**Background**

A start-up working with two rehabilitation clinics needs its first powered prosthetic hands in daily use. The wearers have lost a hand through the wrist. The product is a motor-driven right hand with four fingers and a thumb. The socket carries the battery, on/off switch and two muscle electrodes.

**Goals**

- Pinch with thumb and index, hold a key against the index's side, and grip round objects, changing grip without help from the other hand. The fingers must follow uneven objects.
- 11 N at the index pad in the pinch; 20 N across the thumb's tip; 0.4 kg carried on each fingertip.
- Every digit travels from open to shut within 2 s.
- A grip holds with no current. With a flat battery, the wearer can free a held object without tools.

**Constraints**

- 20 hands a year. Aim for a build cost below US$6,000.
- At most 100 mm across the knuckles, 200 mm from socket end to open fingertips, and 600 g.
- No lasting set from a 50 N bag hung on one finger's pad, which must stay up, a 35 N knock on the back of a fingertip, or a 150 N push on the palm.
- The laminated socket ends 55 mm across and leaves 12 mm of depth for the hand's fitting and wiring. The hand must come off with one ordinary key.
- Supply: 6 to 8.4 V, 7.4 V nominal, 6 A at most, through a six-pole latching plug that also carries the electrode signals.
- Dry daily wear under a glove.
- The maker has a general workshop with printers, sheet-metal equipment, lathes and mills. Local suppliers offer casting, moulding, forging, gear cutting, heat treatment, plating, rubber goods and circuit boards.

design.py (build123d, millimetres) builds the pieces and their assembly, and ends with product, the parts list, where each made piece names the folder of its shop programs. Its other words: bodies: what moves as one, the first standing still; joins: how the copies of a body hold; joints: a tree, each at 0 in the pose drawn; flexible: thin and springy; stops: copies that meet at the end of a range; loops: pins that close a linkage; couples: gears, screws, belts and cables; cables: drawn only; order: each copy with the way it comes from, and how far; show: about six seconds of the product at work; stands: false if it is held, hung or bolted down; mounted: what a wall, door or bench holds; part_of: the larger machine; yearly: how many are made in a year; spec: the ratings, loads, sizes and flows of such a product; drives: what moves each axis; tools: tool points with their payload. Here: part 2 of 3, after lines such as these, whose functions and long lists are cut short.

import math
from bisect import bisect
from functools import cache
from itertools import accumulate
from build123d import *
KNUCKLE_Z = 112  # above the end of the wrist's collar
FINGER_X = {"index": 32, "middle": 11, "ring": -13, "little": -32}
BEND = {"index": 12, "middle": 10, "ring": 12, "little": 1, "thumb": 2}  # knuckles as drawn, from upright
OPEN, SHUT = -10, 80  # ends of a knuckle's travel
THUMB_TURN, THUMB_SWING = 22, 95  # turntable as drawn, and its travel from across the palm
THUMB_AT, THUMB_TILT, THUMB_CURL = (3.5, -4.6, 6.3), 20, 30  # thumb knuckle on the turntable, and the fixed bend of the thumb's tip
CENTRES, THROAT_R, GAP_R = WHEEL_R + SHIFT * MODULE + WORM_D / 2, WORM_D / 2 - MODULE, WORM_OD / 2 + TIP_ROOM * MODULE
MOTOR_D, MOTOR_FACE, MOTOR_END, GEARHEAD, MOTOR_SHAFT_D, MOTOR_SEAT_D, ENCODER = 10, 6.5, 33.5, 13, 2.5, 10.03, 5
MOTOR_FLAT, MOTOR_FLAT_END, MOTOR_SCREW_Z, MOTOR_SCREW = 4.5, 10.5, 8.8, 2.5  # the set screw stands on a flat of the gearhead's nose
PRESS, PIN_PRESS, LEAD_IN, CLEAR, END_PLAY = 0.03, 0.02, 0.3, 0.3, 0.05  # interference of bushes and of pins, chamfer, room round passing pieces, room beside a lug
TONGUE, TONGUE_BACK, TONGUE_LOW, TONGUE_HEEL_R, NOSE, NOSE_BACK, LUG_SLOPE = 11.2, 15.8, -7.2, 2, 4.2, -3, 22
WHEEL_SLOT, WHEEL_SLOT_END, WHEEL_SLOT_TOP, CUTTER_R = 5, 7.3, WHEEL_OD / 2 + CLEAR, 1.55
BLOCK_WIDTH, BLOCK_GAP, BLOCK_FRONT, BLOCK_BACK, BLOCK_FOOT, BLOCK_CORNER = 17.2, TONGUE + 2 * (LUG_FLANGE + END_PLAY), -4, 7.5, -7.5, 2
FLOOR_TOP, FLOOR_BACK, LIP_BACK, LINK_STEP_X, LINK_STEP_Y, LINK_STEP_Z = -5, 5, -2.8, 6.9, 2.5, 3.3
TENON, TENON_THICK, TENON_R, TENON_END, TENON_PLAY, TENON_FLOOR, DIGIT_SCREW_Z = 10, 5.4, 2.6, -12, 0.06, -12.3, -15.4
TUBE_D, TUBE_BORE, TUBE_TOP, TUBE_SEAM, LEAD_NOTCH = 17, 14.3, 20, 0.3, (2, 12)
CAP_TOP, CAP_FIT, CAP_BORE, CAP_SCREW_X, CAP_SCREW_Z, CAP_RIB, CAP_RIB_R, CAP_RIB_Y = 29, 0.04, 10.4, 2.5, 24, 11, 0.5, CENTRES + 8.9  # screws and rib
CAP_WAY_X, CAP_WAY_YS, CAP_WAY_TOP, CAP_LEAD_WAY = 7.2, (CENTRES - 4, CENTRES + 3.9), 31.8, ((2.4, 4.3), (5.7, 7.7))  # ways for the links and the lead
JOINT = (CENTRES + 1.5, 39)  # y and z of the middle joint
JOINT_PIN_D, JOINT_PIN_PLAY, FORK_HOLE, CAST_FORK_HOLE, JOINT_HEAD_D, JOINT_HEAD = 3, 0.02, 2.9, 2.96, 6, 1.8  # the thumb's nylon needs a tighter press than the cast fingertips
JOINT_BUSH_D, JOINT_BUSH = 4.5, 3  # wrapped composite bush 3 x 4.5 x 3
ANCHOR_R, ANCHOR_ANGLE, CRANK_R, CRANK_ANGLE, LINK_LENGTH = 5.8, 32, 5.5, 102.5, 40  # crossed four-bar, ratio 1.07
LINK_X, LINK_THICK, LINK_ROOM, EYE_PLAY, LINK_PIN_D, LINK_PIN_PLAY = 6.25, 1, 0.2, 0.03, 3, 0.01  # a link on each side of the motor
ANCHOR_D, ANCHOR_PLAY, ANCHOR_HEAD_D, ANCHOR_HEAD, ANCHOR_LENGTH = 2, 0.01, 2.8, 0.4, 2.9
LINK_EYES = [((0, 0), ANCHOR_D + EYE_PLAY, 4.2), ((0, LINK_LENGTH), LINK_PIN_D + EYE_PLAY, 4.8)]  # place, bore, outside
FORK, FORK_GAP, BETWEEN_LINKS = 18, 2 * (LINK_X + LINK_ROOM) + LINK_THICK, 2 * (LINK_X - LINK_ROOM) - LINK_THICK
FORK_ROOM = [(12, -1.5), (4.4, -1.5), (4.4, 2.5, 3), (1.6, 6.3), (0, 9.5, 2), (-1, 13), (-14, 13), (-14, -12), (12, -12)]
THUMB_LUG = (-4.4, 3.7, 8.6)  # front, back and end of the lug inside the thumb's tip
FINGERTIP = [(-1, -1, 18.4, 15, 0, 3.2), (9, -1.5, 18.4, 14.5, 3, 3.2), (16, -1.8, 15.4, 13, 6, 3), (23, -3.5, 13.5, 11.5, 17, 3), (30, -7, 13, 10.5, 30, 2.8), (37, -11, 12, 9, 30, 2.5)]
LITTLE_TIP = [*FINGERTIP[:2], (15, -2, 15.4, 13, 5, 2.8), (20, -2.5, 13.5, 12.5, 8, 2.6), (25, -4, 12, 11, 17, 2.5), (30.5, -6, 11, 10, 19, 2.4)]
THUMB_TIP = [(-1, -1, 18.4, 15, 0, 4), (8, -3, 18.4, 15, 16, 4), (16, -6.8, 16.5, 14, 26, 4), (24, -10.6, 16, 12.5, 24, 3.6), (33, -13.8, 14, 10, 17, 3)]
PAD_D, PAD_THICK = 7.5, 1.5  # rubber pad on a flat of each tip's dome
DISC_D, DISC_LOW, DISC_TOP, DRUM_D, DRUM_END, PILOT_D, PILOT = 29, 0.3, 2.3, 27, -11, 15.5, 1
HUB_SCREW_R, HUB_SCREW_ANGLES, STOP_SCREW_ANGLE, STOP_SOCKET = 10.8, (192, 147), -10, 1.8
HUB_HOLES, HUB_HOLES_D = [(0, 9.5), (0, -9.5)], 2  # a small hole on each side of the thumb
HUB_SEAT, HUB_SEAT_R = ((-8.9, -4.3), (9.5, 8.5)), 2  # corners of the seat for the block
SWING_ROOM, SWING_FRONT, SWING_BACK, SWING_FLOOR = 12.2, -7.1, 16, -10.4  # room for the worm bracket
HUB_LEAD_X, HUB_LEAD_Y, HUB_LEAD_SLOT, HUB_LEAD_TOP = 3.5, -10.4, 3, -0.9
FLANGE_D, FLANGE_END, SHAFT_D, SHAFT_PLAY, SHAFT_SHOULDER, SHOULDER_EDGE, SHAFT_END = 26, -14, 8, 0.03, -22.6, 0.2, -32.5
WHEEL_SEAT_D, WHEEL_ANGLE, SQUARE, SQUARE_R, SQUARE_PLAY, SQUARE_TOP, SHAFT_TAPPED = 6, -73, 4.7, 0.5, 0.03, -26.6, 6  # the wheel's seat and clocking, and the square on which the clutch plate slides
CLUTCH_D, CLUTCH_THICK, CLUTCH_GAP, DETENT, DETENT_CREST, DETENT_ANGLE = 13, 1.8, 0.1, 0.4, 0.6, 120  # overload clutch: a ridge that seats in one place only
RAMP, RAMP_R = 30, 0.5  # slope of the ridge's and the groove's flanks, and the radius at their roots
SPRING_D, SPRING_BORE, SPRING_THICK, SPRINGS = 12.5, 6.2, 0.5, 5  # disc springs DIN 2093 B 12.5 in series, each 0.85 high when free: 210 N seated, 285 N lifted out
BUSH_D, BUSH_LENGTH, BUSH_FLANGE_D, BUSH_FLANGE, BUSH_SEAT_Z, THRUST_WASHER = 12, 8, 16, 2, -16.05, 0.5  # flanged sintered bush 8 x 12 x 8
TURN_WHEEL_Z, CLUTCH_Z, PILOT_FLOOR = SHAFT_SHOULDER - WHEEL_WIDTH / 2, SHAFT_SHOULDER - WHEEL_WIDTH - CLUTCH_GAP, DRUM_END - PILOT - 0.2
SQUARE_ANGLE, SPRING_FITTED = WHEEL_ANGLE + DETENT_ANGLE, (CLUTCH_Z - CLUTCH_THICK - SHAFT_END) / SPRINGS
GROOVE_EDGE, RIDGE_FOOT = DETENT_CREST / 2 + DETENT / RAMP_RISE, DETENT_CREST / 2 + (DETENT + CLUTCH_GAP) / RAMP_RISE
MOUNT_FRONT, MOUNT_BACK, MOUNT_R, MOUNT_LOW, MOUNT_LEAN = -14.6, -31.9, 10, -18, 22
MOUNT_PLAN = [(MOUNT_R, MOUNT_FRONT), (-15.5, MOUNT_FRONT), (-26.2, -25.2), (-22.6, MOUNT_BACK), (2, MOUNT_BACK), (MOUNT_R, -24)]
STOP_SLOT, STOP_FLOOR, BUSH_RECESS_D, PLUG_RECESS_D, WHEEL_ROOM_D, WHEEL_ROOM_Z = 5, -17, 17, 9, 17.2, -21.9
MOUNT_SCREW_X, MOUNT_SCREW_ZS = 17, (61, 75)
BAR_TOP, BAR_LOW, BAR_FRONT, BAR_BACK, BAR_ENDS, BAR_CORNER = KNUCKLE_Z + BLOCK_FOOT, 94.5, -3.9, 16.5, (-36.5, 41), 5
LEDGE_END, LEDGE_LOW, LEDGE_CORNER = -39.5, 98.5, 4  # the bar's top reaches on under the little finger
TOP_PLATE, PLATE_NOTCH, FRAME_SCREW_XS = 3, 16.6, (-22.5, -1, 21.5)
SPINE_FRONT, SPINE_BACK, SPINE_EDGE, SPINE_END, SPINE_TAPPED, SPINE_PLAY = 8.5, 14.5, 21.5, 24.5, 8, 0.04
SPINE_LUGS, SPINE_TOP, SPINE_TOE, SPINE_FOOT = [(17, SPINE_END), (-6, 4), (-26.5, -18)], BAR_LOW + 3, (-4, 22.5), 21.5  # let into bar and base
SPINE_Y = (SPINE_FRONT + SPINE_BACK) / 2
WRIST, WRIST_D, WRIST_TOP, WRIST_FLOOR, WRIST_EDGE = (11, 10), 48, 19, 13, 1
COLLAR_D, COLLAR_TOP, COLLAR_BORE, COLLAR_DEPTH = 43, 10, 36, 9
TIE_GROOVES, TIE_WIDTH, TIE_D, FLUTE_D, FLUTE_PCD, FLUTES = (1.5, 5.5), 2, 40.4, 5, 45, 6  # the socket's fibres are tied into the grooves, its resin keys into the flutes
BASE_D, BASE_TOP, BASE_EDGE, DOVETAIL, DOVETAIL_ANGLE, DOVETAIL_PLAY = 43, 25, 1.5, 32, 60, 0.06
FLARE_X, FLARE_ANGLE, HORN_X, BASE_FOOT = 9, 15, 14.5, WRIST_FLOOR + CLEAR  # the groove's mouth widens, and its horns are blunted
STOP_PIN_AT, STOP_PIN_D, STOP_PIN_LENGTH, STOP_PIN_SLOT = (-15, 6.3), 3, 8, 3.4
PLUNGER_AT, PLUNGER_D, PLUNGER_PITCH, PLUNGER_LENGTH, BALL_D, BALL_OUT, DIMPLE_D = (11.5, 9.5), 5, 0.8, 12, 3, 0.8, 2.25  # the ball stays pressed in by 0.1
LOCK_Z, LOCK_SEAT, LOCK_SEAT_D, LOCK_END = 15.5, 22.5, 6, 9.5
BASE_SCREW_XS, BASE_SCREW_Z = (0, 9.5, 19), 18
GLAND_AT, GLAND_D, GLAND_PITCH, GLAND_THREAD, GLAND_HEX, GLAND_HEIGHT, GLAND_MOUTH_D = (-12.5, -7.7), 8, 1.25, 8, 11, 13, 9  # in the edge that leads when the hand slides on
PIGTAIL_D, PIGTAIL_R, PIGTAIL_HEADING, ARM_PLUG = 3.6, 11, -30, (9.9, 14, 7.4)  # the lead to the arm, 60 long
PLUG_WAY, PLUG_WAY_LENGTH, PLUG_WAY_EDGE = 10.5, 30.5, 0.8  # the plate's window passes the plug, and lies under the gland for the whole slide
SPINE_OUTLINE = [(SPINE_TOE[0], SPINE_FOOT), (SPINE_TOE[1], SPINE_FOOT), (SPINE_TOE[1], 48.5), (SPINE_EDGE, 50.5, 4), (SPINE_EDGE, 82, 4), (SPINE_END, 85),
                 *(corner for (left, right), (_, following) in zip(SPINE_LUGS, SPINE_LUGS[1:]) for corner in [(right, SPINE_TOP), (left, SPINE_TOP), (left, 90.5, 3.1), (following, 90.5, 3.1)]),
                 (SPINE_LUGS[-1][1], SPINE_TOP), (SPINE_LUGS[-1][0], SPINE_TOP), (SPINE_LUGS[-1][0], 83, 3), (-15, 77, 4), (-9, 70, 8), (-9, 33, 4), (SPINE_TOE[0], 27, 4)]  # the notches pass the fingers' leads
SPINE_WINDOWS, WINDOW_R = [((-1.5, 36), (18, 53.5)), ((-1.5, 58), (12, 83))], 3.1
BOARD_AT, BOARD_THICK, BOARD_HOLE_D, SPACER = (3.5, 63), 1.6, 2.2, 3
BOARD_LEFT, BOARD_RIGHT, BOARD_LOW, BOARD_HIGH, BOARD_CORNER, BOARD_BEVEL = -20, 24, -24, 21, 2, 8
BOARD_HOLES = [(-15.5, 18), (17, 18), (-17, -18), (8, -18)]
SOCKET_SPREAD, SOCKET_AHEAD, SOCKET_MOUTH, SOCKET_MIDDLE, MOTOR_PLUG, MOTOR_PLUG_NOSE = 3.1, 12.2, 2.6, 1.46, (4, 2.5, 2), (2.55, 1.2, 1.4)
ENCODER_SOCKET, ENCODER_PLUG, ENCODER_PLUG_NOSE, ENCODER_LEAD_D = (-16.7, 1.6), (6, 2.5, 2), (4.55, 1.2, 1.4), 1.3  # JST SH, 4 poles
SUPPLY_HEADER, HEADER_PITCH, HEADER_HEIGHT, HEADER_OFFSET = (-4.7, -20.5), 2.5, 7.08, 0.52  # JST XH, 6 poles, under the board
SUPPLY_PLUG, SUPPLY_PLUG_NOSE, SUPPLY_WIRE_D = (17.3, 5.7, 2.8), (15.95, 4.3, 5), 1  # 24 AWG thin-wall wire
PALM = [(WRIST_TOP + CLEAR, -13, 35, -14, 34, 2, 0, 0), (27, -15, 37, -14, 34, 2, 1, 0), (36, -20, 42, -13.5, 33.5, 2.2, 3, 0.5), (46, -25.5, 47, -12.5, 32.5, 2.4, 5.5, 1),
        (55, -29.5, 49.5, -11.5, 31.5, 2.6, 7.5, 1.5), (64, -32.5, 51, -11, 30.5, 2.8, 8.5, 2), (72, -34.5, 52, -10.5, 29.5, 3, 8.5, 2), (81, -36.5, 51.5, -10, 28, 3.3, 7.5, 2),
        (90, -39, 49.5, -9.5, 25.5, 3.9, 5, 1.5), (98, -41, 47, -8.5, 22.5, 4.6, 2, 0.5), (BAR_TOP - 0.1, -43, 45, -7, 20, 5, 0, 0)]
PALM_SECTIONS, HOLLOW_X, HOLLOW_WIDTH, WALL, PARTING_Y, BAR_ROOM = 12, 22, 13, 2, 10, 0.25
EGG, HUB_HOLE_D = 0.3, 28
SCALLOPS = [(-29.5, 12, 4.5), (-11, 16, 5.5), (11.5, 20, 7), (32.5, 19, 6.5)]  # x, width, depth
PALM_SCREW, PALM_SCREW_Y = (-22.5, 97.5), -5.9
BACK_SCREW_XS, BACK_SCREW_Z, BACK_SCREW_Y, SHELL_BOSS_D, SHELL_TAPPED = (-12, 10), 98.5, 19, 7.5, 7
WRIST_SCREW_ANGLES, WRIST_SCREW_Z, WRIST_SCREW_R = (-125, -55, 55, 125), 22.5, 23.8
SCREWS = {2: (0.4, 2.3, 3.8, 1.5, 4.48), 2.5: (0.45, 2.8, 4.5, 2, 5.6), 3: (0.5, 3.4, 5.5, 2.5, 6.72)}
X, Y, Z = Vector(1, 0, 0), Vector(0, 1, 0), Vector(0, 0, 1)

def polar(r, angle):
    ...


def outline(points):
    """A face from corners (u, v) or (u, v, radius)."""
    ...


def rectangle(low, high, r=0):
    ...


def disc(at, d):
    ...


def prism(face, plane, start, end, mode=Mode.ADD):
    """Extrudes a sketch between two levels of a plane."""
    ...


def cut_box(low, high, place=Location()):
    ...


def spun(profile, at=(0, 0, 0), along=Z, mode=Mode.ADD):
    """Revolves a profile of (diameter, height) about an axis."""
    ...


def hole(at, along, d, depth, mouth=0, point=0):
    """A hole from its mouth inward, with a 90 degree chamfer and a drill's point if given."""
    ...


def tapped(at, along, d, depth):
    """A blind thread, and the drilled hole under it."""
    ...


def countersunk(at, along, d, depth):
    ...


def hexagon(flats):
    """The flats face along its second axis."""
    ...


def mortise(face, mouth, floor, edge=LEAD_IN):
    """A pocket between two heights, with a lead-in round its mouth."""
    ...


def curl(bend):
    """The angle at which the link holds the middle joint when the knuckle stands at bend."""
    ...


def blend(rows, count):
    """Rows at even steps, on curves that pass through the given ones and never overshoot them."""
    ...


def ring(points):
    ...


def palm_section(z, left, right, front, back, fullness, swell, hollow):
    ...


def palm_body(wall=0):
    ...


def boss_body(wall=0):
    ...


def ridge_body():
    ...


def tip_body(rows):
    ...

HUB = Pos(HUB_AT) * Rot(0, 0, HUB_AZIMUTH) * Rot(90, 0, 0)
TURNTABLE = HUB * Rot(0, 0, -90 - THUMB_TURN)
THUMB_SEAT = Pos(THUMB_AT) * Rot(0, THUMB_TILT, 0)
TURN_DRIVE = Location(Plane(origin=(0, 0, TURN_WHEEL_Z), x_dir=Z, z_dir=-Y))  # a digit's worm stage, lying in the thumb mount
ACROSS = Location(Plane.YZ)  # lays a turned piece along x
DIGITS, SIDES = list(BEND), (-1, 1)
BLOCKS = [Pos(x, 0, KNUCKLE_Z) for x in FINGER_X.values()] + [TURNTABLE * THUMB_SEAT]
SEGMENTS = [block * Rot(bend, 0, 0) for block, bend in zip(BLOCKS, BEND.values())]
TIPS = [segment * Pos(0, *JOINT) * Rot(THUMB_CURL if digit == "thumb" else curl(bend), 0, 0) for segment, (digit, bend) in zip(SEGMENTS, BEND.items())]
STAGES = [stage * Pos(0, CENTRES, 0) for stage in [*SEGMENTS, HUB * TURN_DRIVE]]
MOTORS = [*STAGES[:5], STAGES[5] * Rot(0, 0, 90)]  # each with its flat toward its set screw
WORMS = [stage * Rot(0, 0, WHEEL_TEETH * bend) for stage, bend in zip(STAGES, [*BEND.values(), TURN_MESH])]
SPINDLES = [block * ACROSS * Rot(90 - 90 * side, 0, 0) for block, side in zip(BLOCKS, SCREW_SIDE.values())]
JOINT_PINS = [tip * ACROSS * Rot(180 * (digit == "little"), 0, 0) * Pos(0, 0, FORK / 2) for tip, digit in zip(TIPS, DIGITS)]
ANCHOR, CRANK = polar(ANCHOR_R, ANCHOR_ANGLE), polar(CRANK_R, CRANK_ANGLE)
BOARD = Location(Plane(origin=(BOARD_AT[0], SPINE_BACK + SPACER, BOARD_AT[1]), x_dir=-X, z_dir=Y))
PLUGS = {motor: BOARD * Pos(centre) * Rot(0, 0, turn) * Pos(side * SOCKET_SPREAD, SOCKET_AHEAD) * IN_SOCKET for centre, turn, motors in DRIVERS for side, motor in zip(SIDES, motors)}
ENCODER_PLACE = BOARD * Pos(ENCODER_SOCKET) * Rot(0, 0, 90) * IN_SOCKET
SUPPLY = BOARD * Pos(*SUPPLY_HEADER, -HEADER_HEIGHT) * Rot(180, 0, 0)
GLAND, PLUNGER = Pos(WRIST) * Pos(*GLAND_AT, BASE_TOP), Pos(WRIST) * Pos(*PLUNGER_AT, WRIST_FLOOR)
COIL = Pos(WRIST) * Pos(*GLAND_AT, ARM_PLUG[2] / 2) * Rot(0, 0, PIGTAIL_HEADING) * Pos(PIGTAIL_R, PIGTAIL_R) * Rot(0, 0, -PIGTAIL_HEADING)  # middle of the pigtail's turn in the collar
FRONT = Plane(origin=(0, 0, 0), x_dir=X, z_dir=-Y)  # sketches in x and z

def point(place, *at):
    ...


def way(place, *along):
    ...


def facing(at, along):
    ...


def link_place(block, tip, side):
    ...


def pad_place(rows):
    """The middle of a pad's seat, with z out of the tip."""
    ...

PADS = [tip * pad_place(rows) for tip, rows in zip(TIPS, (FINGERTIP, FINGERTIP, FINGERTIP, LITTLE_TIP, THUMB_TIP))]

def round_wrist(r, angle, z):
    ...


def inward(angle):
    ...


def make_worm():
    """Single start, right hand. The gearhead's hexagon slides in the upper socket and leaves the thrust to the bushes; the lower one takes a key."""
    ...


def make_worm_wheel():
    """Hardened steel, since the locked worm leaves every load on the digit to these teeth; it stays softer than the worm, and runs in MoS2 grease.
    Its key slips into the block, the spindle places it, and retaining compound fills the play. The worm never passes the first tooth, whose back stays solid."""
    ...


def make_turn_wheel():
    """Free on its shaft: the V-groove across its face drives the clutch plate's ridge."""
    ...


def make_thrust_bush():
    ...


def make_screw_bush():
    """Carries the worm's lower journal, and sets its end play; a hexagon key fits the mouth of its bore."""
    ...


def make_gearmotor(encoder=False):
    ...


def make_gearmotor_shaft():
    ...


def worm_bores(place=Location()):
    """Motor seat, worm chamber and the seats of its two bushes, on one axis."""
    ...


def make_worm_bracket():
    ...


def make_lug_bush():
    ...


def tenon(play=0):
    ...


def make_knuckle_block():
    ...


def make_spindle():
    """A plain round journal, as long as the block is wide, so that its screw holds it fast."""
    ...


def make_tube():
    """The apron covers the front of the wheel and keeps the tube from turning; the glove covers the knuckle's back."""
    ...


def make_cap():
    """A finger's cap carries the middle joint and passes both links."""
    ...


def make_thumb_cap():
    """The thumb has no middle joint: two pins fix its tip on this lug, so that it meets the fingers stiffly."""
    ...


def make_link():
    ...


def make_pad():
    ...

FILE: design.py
def pinned_tip(rows, room=FORK_ROOM, fold=curl(SHUT), pin_hole=CAST_FORK_HOLE):
    """A tip with its fork and the seat for its pad, scooped so that it folds clear of the cap."""
    folded = Rot(-fold, 0, 0) * Pos(0, -JOINT[0], -JOINT[1])
    with BuildPart() as tip:
        add(tip_body(rows))
        prism(rectangle((-50, -50), (50, 50)), Plane.YZ, -FORK / 2, FORK / 2, Mode.INTERSECT)
        prism(outline(room), Plane.YZ, -FORK_GAP / 2, FORK_GAP / 2, Mode.SUBTRACT)
        hole(point(folded, 0, CENTRES, CAP_TOP), way(folded, -Z), TUBE_D + 2 * CLEAR, CAP_TOP)
        prism(disc((0, 0), 2 * PAD_D), Plane(pad_place(rows)), 0, 2 * PAD_THICK, Mode.SUBTRACT)
        for pin in ((0, 0), CRANK):
            hole((FORK / 2, *pin), -X, pin_hole, FORK + 1)
    return tip.part


@cache
def make_fingertip():
    return pinned_tip(FINGERTIP)


@cache
def make_little_fingertip():
    return pinned_tip(LITTLE_TIP)


@cache
def make_thumb_tip():
    front, back, end = (size + math.copysign(CLEAR, size) for size in THUMB_LUG)
    return pinned_tip(THUMB_TIP, [(12, -1.5), (back, -1.5), (back, end, 3), (front, end, 3), (front, 1), (-14, 6.4), (-14, -12), (12, -12)], THUMB_CURL, FORK_HOLE)


@cache
def make_joint_pin():
    """Pressed into both cheeks of the fork and knurled under the head; it turns in the bushes of a finger's cap."""
    shank = JOINT_PIN_D - JOINT_PIN_PLAY
    with BuildPart() as pin:
        spun([(0, -FORK), (shank - 2 * LEAD_IN, -FORK), (shank, LEAD_IN - FORK), (shank, 0), (JOINT_HEAD_D, 0), (JOINT_HEAD_D, JOINT_HEAD - 0.5), (JOINT_HEAD_D - 1, JOINT_HEAD), (0, JOINT_HEAD)])
    return pin.part


@cache
def make_link_pin():
    """Pressed into both cheeks of the fork, and knurled at the end that goes in last; the links turn on its smooth part."""
    shank = LINK_PIN_D - LINK_PIN_PLAY
    with BuildPart() as pin:
        spun([(0, -FORK), (shank - 2 * LEAD_IN, -FORK), (shank, LEAD_IN - FORK), (shank, 0), (0, 0)])
    return pin.part


def anchor_pin_profile():
    """From the point: the link's journal, the seat that is pressed into the block's cheek, and the head that it stops on."""
    journal, seat, cheek = ANCHOR_D - ANCHOR_PLAY, ANCHOR_D + PIN_PRESS, BLOCK_WIDTH / 2 - LINK_STEP_X
    return [(journal - 0.2, ANCHOR_LENGTH), (journal, ANCHOR_LENGTH - 0.1), (journal, cheek), (seat, cheek - 0.2), (seat, 0), (ANCHOR_HEAD_D, 0), (ANCHOR_HEAD_D, -ANCHOR_HEAD)]


@cache
def make_anchor_pin():
    with BuildPart() as pin:
        spun([(0, ANCHOR_LENGTH), *anchor_pin_profile(), (0, -ANCHOR_HEAD)])
    return pin.part


# ======== Thumb turntable
def swing_room(front, back):
    return rectangle((-SWING_ROOM / 2, front), (SWING_ROOM / 2, back), TENON_R)


def hub_lead_slot():
    return rectangle((HUB_LEAD_X - HUB_LEAD_SLOT / 2, -DISC_D), (HUB_LEAD_X + HUB_LEAD_SLOT / 2, HUB_LEAD_Y + HUB_LEAD_SLOT / 2), HUB_LEAD_SLOT / 2)


@cache
def make_thumb_hub():
    """Comes off from outside by its two screws; the stop screw's tip clocks it."""
    seat, pilot = Plane(THUMB_SEAT), PILOT_D - SHAFT_PLAY
    with BuildPart() as hub:
        spun([(0, DRUM_END - PILOT), (pilot - 2 * LEAD_IN, DRUM_END - PILOT), (pilot, DRUM_END - PILOT + LEAD_IN), (pilot, DRUM_END), (DRUM_D - 1, DRUM_END), (DRUM_D, DRUM_END + 0.5),
              (DRUM_D, DISC_LOW), (DISC_D, DISC_LOW), (DISC_D, DISC_TOP - 0.4), (DISC_D - 0.8, DISC_TOP), (0, DISC_TOP)])
        prism(rectangle(*HUB_SEAT, HUB_SEAT_R), seat, BLOCK_FOOT, 10, Mode.SUBTRACT)
        prism(swing_room(SWING_FRONT, DISC_D), seat, BLOCK_FOOT, 10, Mode.SUBTRACT)
        prism(swing_room(0, SWING_BACK), seat, SWING_FLOOR, 10, Mode.SUBTRACT)
        prism(tenon(TENON_PLAY), seat, TENON_FLOOR, 0, Mode.SUBTRACT)
        hole(point(THUMB_SEAT, 0, 0, TENON_FLOOR), -seat.z_dir, SCREWS[3][1], 4)
        hole(point(THUMB_SEAT, 0, 0, DIGIT_SCREW_Z - 0.5), -seat.z_dir, 6, 10)
        prism(hub_lead_slot(), Plane.XY, DRUM_END - PILOT, HUB_LEAD_TOP, Mode.SUBTRACT)
        for angle in HUB_SCREW_ANGLES:
            hole((*polar(HUB_SCREW_R, angle), DISC_TOP), -Z, SCREWS[2.5][1], DISC_TOP - DRUM_END)
        for x, y in HUB_HOLES:
            hole((x, y, DISC_TOP), -Z, HUB_HOLES_D, DISC_TOP - DRUM_END)
        hole((*polar(HUB_SCREW_R, STOP_SCREW_ANGLE), DRUM_END), Z, SCREWS[2.5][1], STOP_SOCKET, point=0.3 * SCREWS[2.5][1])
    return hub.part


def clutch_square(play=0):
    """It bears far from the axis, so that the clutch plate still slides under torque."""
    half = (SQUARE - play) / 2
    return rectangle((-half, -half), (half, half), SQUARE_R)


@cache
def make_thumb_shaft():
    """The springs push the clutch plate against the wheel, and the wheel against the shoulder; their washer is screwed fast on the end."""
    journal, seat = SHAFT_D - SHAFT_PLAY, WHEEL_SEAT_D - SHAFT_PLAY
    with BuildPart() as shaft:
        spun([(0, SHAFT_END), (SQUARE - SHOULDER_EDGE, SHAFT_END), (seat, SHAFT_END + 2 * LEAD_IN), (seat, SHAFT_SHOULDER), (journal - 2 * SHOULDER_EDGE, SHAFT_SHOULDER), (journal, SHAFT_SHOULDER + SHOULDER_EDGE),
              (journal, FLANGE_END), (FLANGE_D, FLANGE_END), (FLANGE_D, DRUM_END), (PILOT_D + 2 * LEAD_IN, DRUM_END), (PILOT_D, DRUM_END - LEAD_IN),
              (PILOT_D, PILOT_FLOOR), (0, PILOT_FLOOR)])
        prism(disc((0, 0), SHAFT_D) - Rot(0, 0, SQUARE_ANGLE) * clutch_square(SQUARE_PLAY), Plane.XY, SHAFT_END, SQUARE_TOP, Mode.SUBTRACT)
        tapped((0, 0, SHAFT_END), Z, 3, SHAFT_TAPPED)
        for angle in (*HUB_SCREW_ANGLES, STOP_SCREW_ANGLE):
            hole((*polar(HUB_SCREW_R, angle), DRUM_END), -Z, 2.5, DRUM_END - FLANGE_END)
    return shaft.part


@cache
def make_clutch_plate():
    """Hardened, with MoS2 grease on ridge and square. Its ridge climbs out of the wheel's groove at 1.5 to 3 N m, more than the drive gives;
    the thumb then swings freely until it clicks back in."""
    high = DETENT + CLUTCH_GAP
    half = [(DETENT_CREST / 2, -high), (RIDGE_FOOT, 0, RAMP_R), (CLUTCH_D, 0), (CLUTCH_D, CLUTCH_THICK)]
    with BuildPart() as plate:
        prism(outline(half + [(-u, *rest) for u, *rest in half[::-1]]), Plane.YZ, -CLUTCH_D, CLUTCH_D)
        prism(disc((0, 0), CLUTCH_D), Plane.XY, -high, CLUTCH_THICK, Mode.INTERSECT)
        prism(clutch_square(), Plane.XY, -high, CLUTCH_THICK, Mode.SUBTRACT)
    return plate.part


def mount_profile():
    """Round about the shaft, and leaning in toward the motor."""
    knee = -MOUNT_R * math.tan(math.radians(MOUNT_LEAN / 2))
    toe = MOUNT_R - (knee - MOUNT_LOW) * math.tan(math.radians(MOUNT_LEAN))
    heel = min(x for x, _ in MOUNT_PLAN) - CLEAR
    return outline([(heel, MOUNT_R), (MOUNT_R, MOUNT_R, MOUNT_R), (MOUNT_R, knee, MOUNT_R), (toe, MOUNT_LOW), (heel, MOUNT_LOW)])


@cache
def stop_slot():
    """The stop screw's head runs in it, and meets its ends."""
    slack = math.degrees((STOP_SLOT - SCREWS[2.5][2]) / 2 / HUB_SCREW_R)
    with BuildSketch() as slot:
        with BuildLine():
            path = CenterArc((0, 0), HUB_SCREW_R, STOP_SCREW_ANGLE - 90 - THUMB_SWING + slack, THUMB_SWING - 2 * slack)
        SlotArc(path, STOP_SLOT)
    return slot.face()


@cache
def make_thumb_mount():
    hand, slot = HUB.inverse(), stop_slot()
    with BuildPart() as mount:
        prism(outline(MOUNT_PLAN), FRONT, -MOUNT_R, -MOUNT_LOW)
        prism(mount_profile(), Plane.XY, MOUNT_BACK, MOUNT_FRONT, Mode.INTERSECT)
        cut_box((0, SPINE_FRONT, 0), (SPINE_EDGE, 40, BAR_TOP), hand)
        hole((0, 0, MOUNT_FRONT), -Z, BUSH_RECESS_D, MOUNT_FRONT - BUSH_SEAT_Z)
        hole((0, 0, BUSH_SEAT_Z), -Z, BUSH_D, BUSH_SEAT_Z - MOUNT_BACK, 0.5)
        hole((0, 0, MOUNT_BACK), Z, WHEEL_ROOM_D, WHEEL_ROOM_Z - MOUNT_BACK)
        prism(slot, Plane.XY, STOP_FLOOR, MOUNT_FRONT, Mode.SUBTRACT)
        worm_bores(TURN_DRIVE)
        hole((-CENTRES, MOUNT_R, TURN_WHEEL_Z), -Y, PLUG_RECESS_D, MOUNT_R + TONGUE_LOW)
        hole((-CENTRES, MOUNT_LOW, TURN_WHEEL_Z), Y, MOTOR_SEAT_D, 1, LEAD_IN)
        hole((-CENTRES, -MOTOR_SCREW_Z, MOUNT_BACK), Z, 2, 3)
        for z in MOUNT_SCREW_ZS:
            hole(point(hand, MOUNT_SCREW_X, SPINE_FRONT, z), way(hand, -Y), 3, 10)
    return mount.part


# ======== Frame and wrist, in the hand's own coordinates
def bar_outline(room=0):
    return rectangle((BAR_ENDS[0] - room, BAR_FRONT - room), (BAR_ENDS[1] + room, BAR_BACK + room), BAR_CORNER + room)


def ledge_outline(room=0):
    left, right, front, back = LEDGE_END - room, BAR_ENDS[1] + room, BAR_FRONT - room, BAR_BACK + room
    return outline([(left, front, LEDGE_CORNER + room), (right, front, BAR_CORNER + room), (right, back, BAR_CORNER + room), (left, back, LEDGE_CORNER + room)])


def bar_pockets():
    return [Pos(x, 0) * tenon(TENON_PLAY) for x in FINGER_X.values()]


def bar_reliefs():
    return [Pos(x, 0) * swing_room(0, BAR_BACK + SWING_ROOM) for x in FINGER_X.values()]


def spine_pocket(left, right):
    """It grips the spine's two faces, and so takes the bending."""
    return rectangle((left - CUTTER_R, SPINE_FRONT - SPINE_PLAY / 2), (right + CUTTER_R, SPINE_BACK + SPINE_PLAY / 2), CUTTER_R)


@cache
def make_knuckle_bar():
    with BuildPart() as bar:
        prism(bar_outline(), Plane.XY, BAR_LOW, LEDGE_LOW)
        prism(ledge_outline(), Plane.XY, LEDGE_LOW, BAR_TOP)
        for pocket, relief, x in zip(bar_pockets(), bar_reliefs(), FINGER_X.values()):
            prism(pocket, Plane.XY, KNUCKLE_Z + TENON_FLOOR, BAR_TOP, Mode.SUBTRACT)
            prism(relief, Plane.XY, KNUCKLE_Z + SWING_FLOOR, BAR_TOP, Mode.SUBTRACT)
            hole((x, 0, BAR_LOW), Z, SCREWS[3][1], BAR_TOP - BAR_LOW)
            hole((x, 0, BAR_LOW), Z, 6, KNUCKLE_Z + DIGIT_SCREW_Z - BAR_LOW)
        for lug in SPINE_LUGS:
            mortise(spine_pocket(*lug), BAR_LOW, SPINE_TOP)
        for x in FRAME_SCREW_XS:
            hole((x, SPINE_Y, BAR_TOP), -Z, SCREWS[3][1], BAR_TOP - BAR_LOW)
        tapped((PALM_SCREW[0], BAR_FRONT, PALM_SCREW[1]), Y, 2.5, SHELL_TAPPED)
        for x in BACK_SCREW_XS:
            tapped((x, BAR_BACK, BACK_SCREW_Z), -Y, 2.5, SHELL_TAPPED)
    return bar.part


def top_plate_outline():
    """The palm's top section, less a notch for each knuckle."""
    plate, half, limb, back = Face(ring([(x, y, 0) for x, y in palm_section(*PALM[-1])])), BLOCK_WIDTH / 2 + CLEAR, SWING_ROOM / 2, BLOCK_BACK + CLEAR
    for x in FINGER_X.values():
        plate -= outline([(x - half, -20), (x + half, -20), (x + half, back), (x + limb, back), (x + limb, PLATE_NOTCH, 1.5), (x - limb, PLATE_NOTCH, 1.5), (x - limb, back), (x - half, back)])
    return (plate - rectangle((-60, -20), (FINGER_X["ring"], back))).face()


@cache
def make_top_plate():
    with BuildPart() as plate:
        prism(top_plate_outline(), Plane.XY, 0, TOP_PLATE)
        for x in FRAME_SCREW_XS:
            hole((x, SPINE_Y, TOP_PLATE), -Z, SCREWS[3][1], TOP_PLATE)
    return plate.part


def board_posts():
    return [(p.X, p.Z) for x, y in BOARD_HOLES for p in [point(BOARD, x, y, 0)]]

@cache
def make_spine():
    thick = SPINE_BACK - SPINE_FRONT
    with BuildPart() as spine:
        prism(outline(SPINE_OUTLINE), FRONT, -SPINE_BACK, -SPINE_FRONT)
        for low, high in SPINE_WINDOWS:
            prism(rectangle(low, high, WINDOW_R), FRONT, -SPINE_BACK, -SPINE_FRONT, Mode.SUBTRACT)
        for x in FRAME_SCREW_XS:
            tapped((x, SPINE_Y, SPINE_TOP), -Z, 3, SPINE_TAPPED)
        for x in BASE_SCREW_XS:
            tapped((x, SPINE_Y, SPINE_FOOT), Z, 3, SPINE_TAPPED)
        for z in MOUNT_SCREW_ZS:
            countersunk((MOUNT_SCREW_X, SPINE_BACK, z), -Y, 3, thick)
        for x, z in board_posts():
            hole((x, SPINE_BACK, z), -Y, 2, thick)
    return spine.part


def dovetail(neck, foot):
    """Section of the slide between hand and wrist plate, about the wrist's axis."""
    flare = (WRIST_TOP - foot) / math.tan(math.radians(DOVETAIL_ANGLE))
    return outline([(-neck / 2, WRIST_TOP), (-neck / 2 - flare, foot), (neck / 2 + flare, foot), (neck / 2, WRIST_TOP)])


def on_wrist(x, y, z):
    return x - WRIST[0], y - WRIST[1], z


def stop_pin_slot():
    """From a round end in the base's foot, out through the edge that leads when the hand slides on."""
    (x, y), half = STOP_PIN_AT, STOP_PIN_SLOT / 2
    return rectangle((-BASE_D / 2 - STOP_PIN_SLOT, y - half), (x + STOP_PIN_D / 2, y + half), half)


def foot_pocket():
    return Pos(-WRIST[0], -WRIST[1]) * spine_pocket(*SPINE_TOE)


@cache
def make_wrist_base():
    with BuildPart() as base:
        prism(dovetail(DOVETAIL - DOVETAIL_PLAY, BASE_FOOT), Plane.YZ, -BASE_D, BASE_D)
        prism(rectangle((-BASE_D, -BASE_D), (BASE_D, BASE_D)), Plane.XY, WRIST_TOP, BASE_TOP)
        spun([(0, BASE_FOOT), (BASE_D - 2 * BASE_EDGE, BASE_FOOT), (BASE_D, BASE_FOOT + BASE_EDGE), (BASE_D, BASE_TOP - 0.5), (BASE_D - 1, BASE_TOP), (0, BASE_TOP)], mode=Mode.INTERSECT)
        mortise(foot_pocket(), BASE_TOP, SPINE_FOOT)
        for x in BASE_SCREW_XS:
            hole(on_wrist(x, SPINE_Y, BASE_FOOT), Z, SCREWS[3][1], BASE_TOP)
            hole(on_wrist(x, SPINE_Y, BASE_FOOT), Z, 6, BASE_SCREW_Z - BASE_FOOT)
        hole((*GLAND_AT, BASE_FOOT), Z, GLAND_D, BASE_TOP)
        hole((*GLAND_AT, BASE_FOOT), Z, GLAND_MOUTH_D, BASE_TOP - GLAND_THREAD - BASE_FOOT, 0.5)
        prism(stop_pin_slot(), Plane.XY, BASE_FOOT, COLLAR_DEPTH + STOP_PIN_LENGTH + CLEAR, Mode.SUBTRACT)
        spun([(0, 0), (DIMPLE_D, 0), (0, DIMPLE_D / 2)], (*PLUNGER_AT, BASE_FOOT), Z, Mode.SUBTRACT)
        tapped((0, BASE_D / 2, LOCK_Z), -Y, 3, BASE_D / 2 - LOCK_END)
        for angle in WRIST_SCREW_ANGLES:
            tapped((*polar(BASE_D / 2, angle), WRIST_SCREW_Z), inward(angle), 2, SHELL_TAPPED)
    return base.part


def flute_places():
    return [polar(FLUTE_PCD / 2, 360 * k / FLUTES) for k in range(FLUTES)]


def plug_way():
    return Pos(0, GLAND_AT[1]) * rectangle((-PLUG_WAY_LENGTH / 2, -PLUG_WAY / 2), (PLUG_WAY_LENGTH / 2, PLUG_WAY / 2), PLUG_WAY / 2)


@cache
def make_wrist_plate():
    """Its collar is laminated into the socket. The plugs are joined in the open and dropped through the window;
    the hand then slides in at the flared end, clicks on the plunger at the stop pin, and one screw locks it."""
    grooves = [corner for z in TIE_GROOVES for corner in [(COLLAR_D, z), (TIE_D, z), (TIE_D, z + TIE_WIDTH), (COLLAR_D, z + TIE_WIDTH)]]
    with BuildPart() as plate:
        spun([(0, COLLAR_DEPTH), (COLLAR_BORE, COLLAR_DEPTH), (COLLAR_BORE, 0.5), (COLLAR_BORE + 1, 0), (COLLAR_D - 1, 0), (COLLAR_D, 0.5), *grooves, (COLLAR_D, COLLAR_TOP),
              (WRIST_D, COLLAR_TOP), (WRIST_D, WRIST_TOP - WRIST_EDGE), (WRIST_D - 2 * WRIST_EDGE, WRIST_TOP), (0, WRIST_TOP)])
        for x, y in flute_places():
            hole((x, y, 0), Z, FLUTE_D, TIE_GROOVES[-1] + TIE_WIDTH)
        prism(dovetail(DOVETAIL, WRIST_FLOOR), Plane.YZ, -WRIST_D, WRIST_D, Mode.SUBTRACT)
        for side in SIDES:
            mouth = Plane(origin=(FLARE_X, side * DOVETAIL / 2, 0), x_dir=(*polar(1, 90 + side * FLARE_ANGLE), 0), z_dir=(*polar(1, side * FLARE_ANGLE), 0))
            prism(Pos(-side * DOVETAIL / 4, 0) * dovetail(DOVETAIL / 2, WRIST_FLOOR), mouth, -2, WRIST_D / 2, Mode.SUBTRACT)
            prism(rectangle((-WRIST_D, WRIST_FLOOR), (WRIST_D, WRIST_TOP)), Plane.YZ, side * HORN_X, side * WRIST_D, Mode.SUBTRACT)
        mortise(plug_way(), WRIST_FLOOR, COLLAR_DEPTH, PLUG_WAY_EDGE)
        for at, d, mouth in ((STOP_PIN_AT, STOP_PIN_D - PIN_PRESS, LEAD_IN), (PLUNGER_AT, PLUNGER_D, 0)):
            hole((*at, WRIST_FLOOR), -Z, d, WRIST_FLOOR - COLLAR_DEPTH, mouth)
        hole((0, WRIST_D / 2, LOCK_Z), -Y, SCREWS[3][1], (WRIST_D - DOVETAIL) / 2)
        hole((0, LOCK_SEAT + 0.5, LOCK_Z), Y, LOCK_SEAT_D, WRIST_D / 2 - LOCK_SEAT)
    return plate.part


def board_outline():
    corners = [(BOARD_LEFT, BOARD_LOW), (BOARD_RIGHT - BOARD_BEVEL, BOARD_LOW), (BOARD_RIGHT, BOARD_LOW + BOARD_BEVEL), (BOARD_RIGHT, BOARD_HIGH), (BOARD_LEFT, BOARD_HIGH)]
    return outline([(*corner, BOARD_CORNER) for corner in corners])


@cache
def make_control_board():
    with BuildPart() as board:
        prism(board_outline(), Plane.XY, 0, BOARD_THICK)
        with Locations(*BOARD_HOLES):
            Hole(BOARD_HOLE_D / 2)
    return board.part


# ======== Shells
@cache
def shell_room():
    """The room inside both shells and round the knuckle bar, less the bosses for their screws."""
    with BuildPart() as room:
        add([palm_body(WALL), boss_body(WALL)])
        prism(bar_outline(BAR_ROOM), Plane.XY, BAR_LOW - BAR_ROOM, LEDGE_LOW)
        prism(ledge_outline(BAR_ROOM), Plane.XY, LEDGE_LOW - BAR_ROOM, BAR_TOP)
        hole((PALM_SCREW[0], BAR_FRONT - 0.5, PALM_SCREW[1]), -Y, SHELL_BOSS_D, 10)
        for x in BACK_SCREW_XS:
            hole((x, BAR_BACK + 0.5, BACK_SCREW_Z), Y, SHELL_BOSS_D, 15)
        for angle in WRIST_SCREW_ANGLES:
            hole(round_wrist(BASE_D / 2 + 0.5, angle, WRIST_SCREW_Z), -inward(angle), 5.5, 5)
    return room.part


@cache
def whole_shell():
    with BuildPart() as shell:
        add([palm_body(), boss_body(), ridge_body()])
        add(shell_room(), mode=Mode.SUBTRACT)
        for angle in WRIST_SCREW_ANGLES:
            countersunk(round_wrist(WRIST_SCREW_R, angle, WRIST_SCREW_Z), inward(angle), 2, 4)
    return shell.part


@cache
def make_palm_shell():
    lip = [(WALL - 0.8, -3), (WALL + 1.7, -3), (WALL + 1.7, 2.5), (WALL + 0.45, 2.5), (WALL + 0.45, -0.2), (WALL - 0.8, -0.2)]  # reaches into the back shell
    with BuildPart() as shell:
        add(whole_shell())
        split(bisect_by=FRONT.offset(-PARTING_Y), keep=Keep.TOP)
        loft([Pos(left, PARTING_Y, z) * outline(lip) for z, left, *_ in blend(PALM, PALM_SECTIONS)[2:-2]])
        hole(HUB.position, way(HUB, -Z), HUB_HOLE_D, WALL + 1)
        for x, width, depth in SCALLOPS:
            r = (width**2 / 4 + depth**2) / (2 * depth)
            prism(disc((x, BAR_TOP - depth + r), 2 * r), FRONT, 0, 15, Mode.SUBTRACT)
        hole((PALM_SCREW[0], BAR_FRONT, PALM_SCREW[1]), -Y, SCREWS[2.5][1], 4)
        hole((PALM_SCREW[0], PALM_SCREW_Y - 0.5, PALM_SCREW[1]), -Y, 5, 5)
    return shell.part


@cache
def make_back_shell():
    with BuildPart() as shell:
        add(whole_shell())
        split(bisect_by=FRONT.offset(-PARTING_Y), keep=Keep.BOTTOM)
        for x in BACK_SCREW_XS:
            hole((x, BAR_BACK, BACK_SCREW_Z), Y, SCREWS[2.5][1], 6)
            hole((x, BACK_SCREW_Y + 0.5, BACK_SCREW_Z), Y, 5, 10)
    return shell.part


# ======== Bought parts
@cache
def make_screw(d, length, head="socket"):
    pitch, _, wide, key, sunk = SCREWS[d]
    tip = [(0, -length), (d - 1.2 * pitch, -length), (d, 0.6 * pitch - length)]
    top, crown = {"socket": (d, [(d, 0), (wide, 0), (wide, 0.9 * d), (wide - 0.2 * d, d)]), "button": (0.55 * d, [(d, 0), (1.9 * d, 0), (1.9 * d, 0.1 * d), (1.5 * d, 0.38 * d), (0.9 * d, 0.55 * d)]),
                  "sunk": (0, [(d, (d - sunk) / 2), (sunk, 0)]), "set": (0, [(d, 0)])}[head]
    with BuildPart() as screw:
        spun([*tip, *crown, (0, top)])
        with BuildSketch(Plane.XY.offset(top)):
            RegularPolygon({"socket": key, "set": 0.45 * d}.get(head, 0.63 * d) / 2, 6, major_radius=False)
        extrude(amount=-0.4 * d, mode=Mode.SUBTRACT)
    return screw.part


@cache
def make_ring(bore, d, height):
    """Washers, spacers and plain bushes."""
    with BuildPart() as washer:
        spun([(bore, 0), (d, 0), (d, height), (bore, height)])
    return washer.part


@cache
def make_disc_spring():
    """As it sits, pressed to its fitted height."""
    half = SPRING_FITTED / 2
    with BuildPart() as spring:
        spun([(SPRING_D, -half), (SPRING_D, SPRING_THICK - half), (SPRING_BORE, half), (SPRING_BORE, half - SPRING_THICK)])
    return spring.part


@cache
def make_dowel(d, length):
    with BuildPart() as pin:
        Cylinder(d / 2, length, align=(Align.CENTER, Align.CENTER, Align.MIN))
        chamfer(pin.edges().filter_by(GeomType.CIRCLE), 0.1 * d)
    return pin.part


def make_thumb_bush():
    low = BUSH_FLANGE - BUSH_LENGTH
    with BuildPart() as bush:
        spun([(SHAFT_D, low), (BUSH_D, low), (BUSH_D, 0), (BUSH_FLANGE_D, 0), (BUSH_FLANGE_D, BUSH_FLANGE), (SHAFT_D, BUSH_FLANGE)])
        rims = bush.edges().filter_by(GeomType.CIRCLE).group_by(Axis.Z)
        chamfer(rims[0] + rims[-1], 0.4)
    return bush.part


@cache
def make_plug(grip, nose, poles=0, offset=0):
    """A crimp housing: the grip stands out of the socket's mouth, the nose lies inside it."""
    with BuildPart() as plug:
        with Locations((0, -offset)):
            Box(*grip, align=(Align.CENTER, Align.CENTER, Align.MIN))
            Box(*nose, align=(Align.CENTER, Align.CENTER, Align.MAX))
        for k in range(poles):
            hole(((k - (poles - 1) / 2) * HEADER_PITCH, 0, -nose[2]), Z, 1, nose[2])
    return plug.part


def make_gland():
    with BuildPart() as gland:
        spun([(0, -GLAND_THREAD), (GLAND_D, -GLAND_THREAD), (GLAND_D, GLAND_HEIGHT - 3), (GLAND_HEX - 1, GLAND_HEIGHT - 3), (GLAND_HEX - 4, GLAND_HEIGHT), (0, GLAND_HEIGHT)])
        for low, high in ((0, 3), (5, GLAND_HEIGHT - 3)):
            prism(hexagon(GLAND_HEX), Plane.XY, low, high)
        Hole(PIGTAIL_D / 2)
    return gland.part


def make_plunger_body():
    with BuildPart() as body:
        Cylinder(PLUNGER_D / 2, PLUNGER_LENGTH, align=(Align.CENTER, Align.CENTER, Align.MAX))
        chamfer(body.edges().filter_by(GeomType.CIRCLE), 0.4)
        hole((0, 0, 0), -Z, BALL_D + 0.04, 0.6 * PLUNGER_LENGTH)
        cut_box((-PLUNGER_D, -0.4, -PLUNGER_LENGTH), (PLUNGER_D, 0.4, 0.9 - PLUNGER_LENGTH))
    return body.part


def make_plunger_ball():
    with BuildPart() as ball:
        with Locations((0, 0, BALL_OUT - BALL_D / 2)):
            Sphere(BALL_D / 2)
    return ball.part


def make_arm_plug():
    with BuildPart() as plug:
        Box(*ARM_PLUG, align=(Align.CENTER, Align.MIN, Align.CENTER))
        fillet(plug.edges().filter_by(Axis.Y), 0.6)
    return plug.part


if __name__ == "__main__":
    on_hub = lambda angle, z: TURNTABLE * Pos(*polar(HUB_SCREW_R, angle), z)
    washers = [spindle * Pos(0, 0, BLOCK_WIDTH / 2) for spindle in SPINDLES]
    clutch, shaft_end = (TURNTABLE * Pos(0, 0, z) * Rot(0, 0, SQUARE_ANGLE) * Rot(180, 0, 0) for z in (CLUTCH_Z, SHAFT_END))
    shell_screws = [facing((PALM_SCREW[0], PALM_SCREW_Y, PALM_SCREW[1]), -Y)] + [facing((x, BACK_SCREW_Y, BACK_SCREW_Z), Y) for x in BACK_SCREW_XS]
    assembly = Compound(children=[
        Pos(WRIST) * make_wrist_base(),  # Wrist base-1
        Pos(WRIST) * make_wrist_plate(),  # Wrist plate-1
        Pos(WRIST) * Pos(*STOP_PIN_AT, COLLAR_DEPTH) * make_dowel(STOP_PIN_D, STOP_PIN_LENGTH),  # Stop pin-1
        PLUNGER * make_plunger_body(),  # Plunger body-1
        PLUNGER * make_plunger_ball(),  # Plunger ball-1
        facing(round_wrist(LOCK_SEAT, 90, LOCK_Z), Y) * make_screw(3, 12, "button"),  # Lock screw-1
        GLAND * make_gland(),  # Cable gland-1
        COIL * Pos(0, PIGTAIL_R) * Rot(0, 0, 90) * make_arm_plug(),  # Arm plug-1
        Pos() * make_spine(),  # Spine-1
        *[facing((x, SPINE_Y, BASE_SCREW_Z), -Z) * make_screw(3, 10) for x in BASE_SCREW_XS],  # Base screw
        Pos() * make_knuckle_bar(),  # Knuckle bar-1
        Pos(0, 0, BAR_TOP) * make_top_plate(),  # Top plate-1
        *[Pos(x, SPINE_Y, BAR_TOP + TOP_PLATE) * make_screw(3, 16, "button") for x in FRAME_SCREW_XS],  # Frame screw
        *[block * make_knuckle_block() for block in BLOCKS],  # Knuckle block
        *[block * facing((0, 0, DIGIT_SCREW_Z), -Z) * make_screw(3, 8) for block in BLOCKS],  # Digit screw
        *[spindle * make_spindle() for spindle in SPINDLES],  # Spindle
        *[washer * make_ring(2.7, 6, 0.5) for washer in washers],  # Spindle washer
        *[washer * Pos(0, 0, 0.5) * make_screw(2.5, 4) for washer in washers[:3]],  # Knuckle screw
        washers[3] * Pos(0, 0, 0.5) * make_screw(2.5, 4, "button"),  # Button screw-1
        washers[4] * Pos(0, 0, 0.5) * make_screw(2.5, 4, "button"),  # Thumb screw-1
        *[block * ACROSS * make_worm_wheel() for block in BLOCKS],  # Worm wheel
        TURNTABLE * Pos(0, 0, TURN_WHEEL_Z) * Rot(0, 0, WHEEL_ANGLE) * make_turn_wheel(),  # Turn wheel-1
        clutch * make_clutch_plate(),  # Clutch plate-1
        *[clutch * Pos(0, 0, CLUTCH_THICK + (k + 0.5) * SPRING_FITTED) * Rot(180 * k, 0, 0) * make_disc_spring() for k in range(SPRINGS)],  # Disc spring
        shaft_end * make_ring(3.2, 9, 0.8),  # Clutch washer-1
        shaft_end * Pos(0, 0, 0.8) * make_screw(3, 6, "button"),  # Clutch screw-1
        *[segment * make_worm_bracket() for segment in SEGMENTS],  # Worm bracket
        *[segment * facing((side * TONGUE / 2, 0, 0), X * side) * make_lug_bush() for segment in SEGMENTS for side in SIDES],  # Lug bush
        *[stage * make_thrust_bush() for stage in STAGES],  # Thrust bush
        *[stage * make_screw_bush() for stage in STAGES],  # Screw bush
        *[worm * make_worm() for worm in WORMS],  # Worm
        *[motor * make_gearmotor() for motor in MOTORS[:4]],  # Gearmotor
        *[worm * make_gearmotor_shaft() for worm in WORMS[:4]],  # Gearmotor shaft
        MOTORS[4] * make_gearmotor(),  # Thumb gearmotor-1
        WORMS[4] * make_gearmotor_shaft(),  # Thumb gearmotor shaft-1
        MOTORS[5] * make_gearmotor(encoder=True),  # Turn gearmotor-1
        WORMS[5] * make_gearmotor_shaft(),  # Turn gearmotor shaft-1
        *[motor * facing((0, MOTOR_FLAT + MOTOR_SCREW, MOTOR_SCREW_Z), Y) * make_screw(2, MOTOR_SCREW, "set") for motor in MOTORS],  # Motor screw
        *[segment * make_tube() for segment in SEGMENTS],  # Finger tube
        *[segment * make_cap() for segment in SEGMENTS[:3]],  # Black cap
        SEGMENTS[3] * make_cap(),  # White cap-1
        SEGMENTS[4] * make_thumb_cap(),  # Thumb cap-1
        *[segment * facing((side * BETWEEN_LINKS / 2, *JOINT), X * -side) * make_ring(JOINT_PIN_D, JOINT_BUSH_D, JOINT_BUSH) for segment in SEGMENTS[:4] for side in SIDES],  # Joint bush
        *[segment * facing((side * CAP_SCREW_X, CAP_RIB_Y, CAP_SCREW_Z), Y) * make_screw(2, 4, "sunk") for segment in SEGMENTS for side in SIDES],  # Cap screw
        *[link_place(block, tip, side) * make_link() for block, tip in zip(BLOCKS[:4], TIPS) for side in SIDES],  # Link
        *[block * facing((side * BLOCK_WIDTH / 2, *ANCHOR), X * -side) * make_anchor_pin() for block in BLOCKS[:4] for side in SIDES],  # Anchor pin
        *[tip * make_fingertip() for tip in TIPS[:3]],  # Fingertip
        TIPS[3] * make_little_fingertip(),  # Little fingertip-1
        TIPS[4] * make_thumb_tip(),  # Thumb tip-1
        *[place * make_pad() for place in PADS],  # Grip pad
        *[place * make_joint_pin() for place in JOINT_PINS],  # Joint pin
        *[tip * facing((FORK / 2, *CRANK), X) * make_link_pin() for tip in TIPS],  # Link pin
        HUB * make_thumb_mount(),  # Thumb mount-1
        *[facing((MOUNT_SCREW_X, SPINE_BACK, z), Y) * make_screw(3, 12, "sunk") for z in MOUNT_SCREW_ZS],  # Mount screw
        HUB * Pos(0, 0, BUSH_SEAT_Z) * make_thumb_bush(),  # Thumb bush-1
        TURNTABLE * make_thumb_hub(),  # Thumb hub-1
        TURNTABLE * make_thumb_shaft(),  # Thumb shaft-1
        *[on_hub(angle, DISC_TOP) * make_screw(2.5, 16) for angle in HUB_SCREW_ANGLES],  # Hub screw
        on_hub(STOP_SCREW_ANGLE, FLANGE_END) * Rot(180, 0, 0) * make_screw(2.5, 4),  # Stop screw-1
        TURNTABLE * Pos(0, 0, SHAFT_SHOULDER) * make_ring(SHAFT_D, 14, THRUST_WASHER),  # Thrust washer-1
        BOARD * make_control_board(),  # Control board-1
        *[BOARD * Pos(x, y, -SPACER) * make_ring(2.2, 4, SPACER) for x, y in BOARD_HOLES],  # Board spacer
        *[BOARD * Pos(x, y, BOARD_THICK) * make_screw(2, 8) for x, y in BOARD_HOLES],  # Board screw
        *[plug * make_plug(MOTOR_PLUG, MOTOR_PLUG_NOSE) for plug in PLUGS.values()],  # Motor plug
        ENCODER_PLACE * make_plug(ENCODER_PLUG, ENCODER_PLUG_NOSE),  # Encoder plug-1
        SUPPLY * make_plug(SUPPLY_PLUG, SUPPLY_PLUG_NOSE, 6, HEADER_OFFSET),  # Supply plug-1
        Pos() * make_palm_shell(),  # Palm shell-1
        Pos() * make_back_shell(),  # Back shell-1
        *[place * make_screw(2.5, 8) for place in shell_screws],  # Shell screw
        *[facing(round_wrist(WRIST_SCREW_R, angle, WRIST_SCREW_Z), -inward(angle)) * make_screw(2, 8, "sunk") for angle in WRIST_SCREW_ANGLES],  # Wrist screw
    ])


# ======== Product
def xyz(v):
    return [round(c, 3) for c in v]


def at(place, *where):
    return xyz(point(place, *where))


def copies(name, numbers):
    return [f"{name}-{n}" for n in numbers]


def pair(name, n):
    """The left and the right copy in digit n."""
    return copies(name, (2 * n - 1, 2 * n))


def put(names, along, travel, **more):
    return {"put": [names] if isinstance(names, str) else names, "from": xyz(along), "travel": travel, **more}


def hinge(name, on, moves, place, axis, **more):
    return {"name": name, "type": "hinge", "on": on, "moves": moves, "at": xyz(place.position), "axis": xyz(way(place, axis)), **more}


CAPS = [*copies("Black cap", (1, 2, 3)), "White cap-1", "Thumb cap-1"]
TIP_NAMES = [*copies("Fingertip", (1, 2, 3)), "Little fingertip-1", "Thumb tip-1"]
SPINDLE_SCREWS = [*copies("Knuckle screw", (1, 2, 3)), "Button screw-1", "Thumb screw-1"]
WHEELS = [*copies("Worm wheel", range(1, 6)), "Turn wheel-1"]
CLUTCH = ["Turn wheel-1", "Clutch plate-1", *copies("Disc spring", range(1, SPRINGS + 1)), "Clutch washer-1", "Clutch screw-1"]
GEARMOTORS = [[f"{name}-{n}", f"{name} shaft-{n}"] for name, n in [*(("Gearmotor", n) for n in range(1, 5)), ("Thumb gearmotor", 1), ("Turn gearmotor", 1)]]
TRAVELS = [(OPEN - bend, SHUT - bend) for bend in BEND.values()]
TURN_TRAVEL = [-THUMB_TURN, THUMB_SWING - THUMB_TURN]
SUPPLY_WIRES = ["red rubber"] * 2 + ["black rubber"] * 2 + ["yellow rubber", "blue rubber"]  # colour of each pole
NUMBERED, FINGERS, AXES = list(enumerate(DIGITS, 1)), list(enumerate(FINGER_X, 1)), list(enumerate([*DIGITS, "turn"], 1))
LINKS = [(n, digit, f"{digit} {word} link", side, name) for n, digit in FINGERS for word, side, name in zip(("left", "right"), SIDES, pair("Link", n))]


def digit_bodies(n, digit):
    (case, shaft), tip = GEARMOTORS[n - 1], [TIP_NAMES[n - 1], f"Grip pad-{n}", f"Joint pin-{n}", f"Link pin-{n}"]
    segment = [f"Worm bracket-{n}", *pair("Lug bush", n), f"Thrust bush-{n}", f"Screw bush-{n}", case, f"Motor screw-{n}", f"Finger tube-{n}", CAPS[n - 1], *pair("Cap screw", n)]
    return {**({f"{digit} segment": segment + tip} if digit == "thumb" else {f"{digit} segment": segment + pair("Joint bush", n), f"{digit} tip": tip}), f"{digit} worm": [f"Worm-{n}", shaft]}


def digit_joints(n, digit):
    return [hinge(digit, "turntable" if digit == "thumb" else "palm", f"{digit} segment", BLOCKS[n - 1], X, range=list(TRAVELS[n - 1])),
            hinge(f"{digit} worm", f"{digit} segment", f"{digit} worm", STAGES[n - 1], Z)]


def digit_joins(n, digit):
    """The screw bush is set for end play, and kept so by thread-locking glue. The wheel's key is set with retaining compound."""
    bracket, block, cap, pins = f"Worm bracket-{n}", f"Knuckle block-{n}", CAPS[n - 1], [f"Joint pin-{n}", f"Link pin-{n}"]
    pressed = [*((bush, bracket) for bush in [*pair("Lug bush", n), f"Thrust bush-{n}"]), *((pin, TIP_NAMES[n - 1]) for pin in pins),
               *(((pin, cap) for pin in pins) if digit == "thumb" else [*((pin, block) for pin in pair("Anchor pin", n)), *((bush, cap) for bush in pair("Joint bush", n))])]
    glued = [(f"Screw bush-{n}", bracket), (f"Worm wheel-{n}", block), (f"Grip pad-{n}", TIP_NAMES[n - 1])]
    return [*([*two, "glue"] for two in glued), *([*two, "press"] for two in pressed)]


def worm_steps(n, **screwed):
    down = way(STAGES[n - 1], -Z)
    return [put(f"Thrust bush-{n}", down, 25), put(f"Worm-{n}", down, 25, **screwed), put(f"Screw bush-{n}", down, 15)]


def motor_steps(n):
    return [put(GEARMOTORS[n - 1], way(MOTORS[n - 1], Z), 30), put(f"Motor screw-{n}", way(MOTORS[n - 1], Y), 8)]

def digit_groups(n, digit):
    """The wheel's key is pushed in by hand; the bracket slides in between the cheeks until its worm meshes, and the spindle lines all three up before the compound sets.
    A finger's links go on with its tube, and the cap is threaded over their upper eyes."""
    segment, side, cap = SEGMENTS[n - 1], way(SPINDLES[n - 1], Z), CAPS[n - 1]
    across, back, up = (way(segment, axis) for axis in (X, Y, Z))
    from_both_sides = lambda name: [put(copy, across * out, 8) for copy, out in zip(pair(name, n), SIDES)]
    groups = [{"group": f"{digit} bracket", "steps": [{"put": [f"Worm bracket-{n}"]}, *from_both_sides("Lug bush"), *worm_steps(n), *motor_steps(n)]}]
    covers = [put(f"Finger tube-{n}", up, 40), put(cap, up, 20)]
    if digit != "thumb":
        groups += [{"group": f"{digit} cap", "steps": [{"put": [cap]}, *from_both_sides("Joint bush")]},
                   {"group": f"{digit} tube", "steps": [{"put": [f"Finger tube-{n}"]}, *({"put": [link], "path": [xyz(across * -out * 5), xyz(up * -50)]} for link, out in zip(pair("Link", n), SIDES))]}]
        over_the_eyes = CAP_WAY_YS[0] + LINK_EYES[1][2] / 2 - JOINT[0] - polar(CRANK_R, CRANK_ANGLE + curl(BEND[digit]))[0]
        threaded = {"path": [xyz(up * 7.1), xyz(up + back * (0.2 - over_the_eyes)), xyz(up * 6 - back * 0.3), xyz(up * 12)], "aside": dict.fromkeys(pair("Link", n), xyz(back * 0.5))}
        covers = [put(f"@{digit} tube", up, 45), {"put": [f"@{digit} cap"], **threaded}, *from_both_sides("Anchor pin")]
    return [*groups, {"group": digit, "steps": [
        {"put": [f"Knuckle block-{n}"]}, put(f"Worm wheel-{n}", way(BLOCKS[n - 1], Z), 15), put(f"@{digit} bracket", back, 25),
        put(f"Spindle-{n}", -side, 22), put(f"Spindle washer-{n}", side, 5), put(SPINDLE_SCREWS[n - 1], side, 8), *covers, put(pair("Cap screw", n), back, 8),
        put(TIP_NAMES[n - 1], way(TIPS[n - 1], Z), 25), put(f"Joint pin-{n}", way(JOINT_PINS[n - 1], Z), 22), put(f"Link pin-{n}", across, 22), put(f"Grip pad-{n}", way(PADS[n - 1], Z), 5)]}]


OUT = way(HUB, Z)
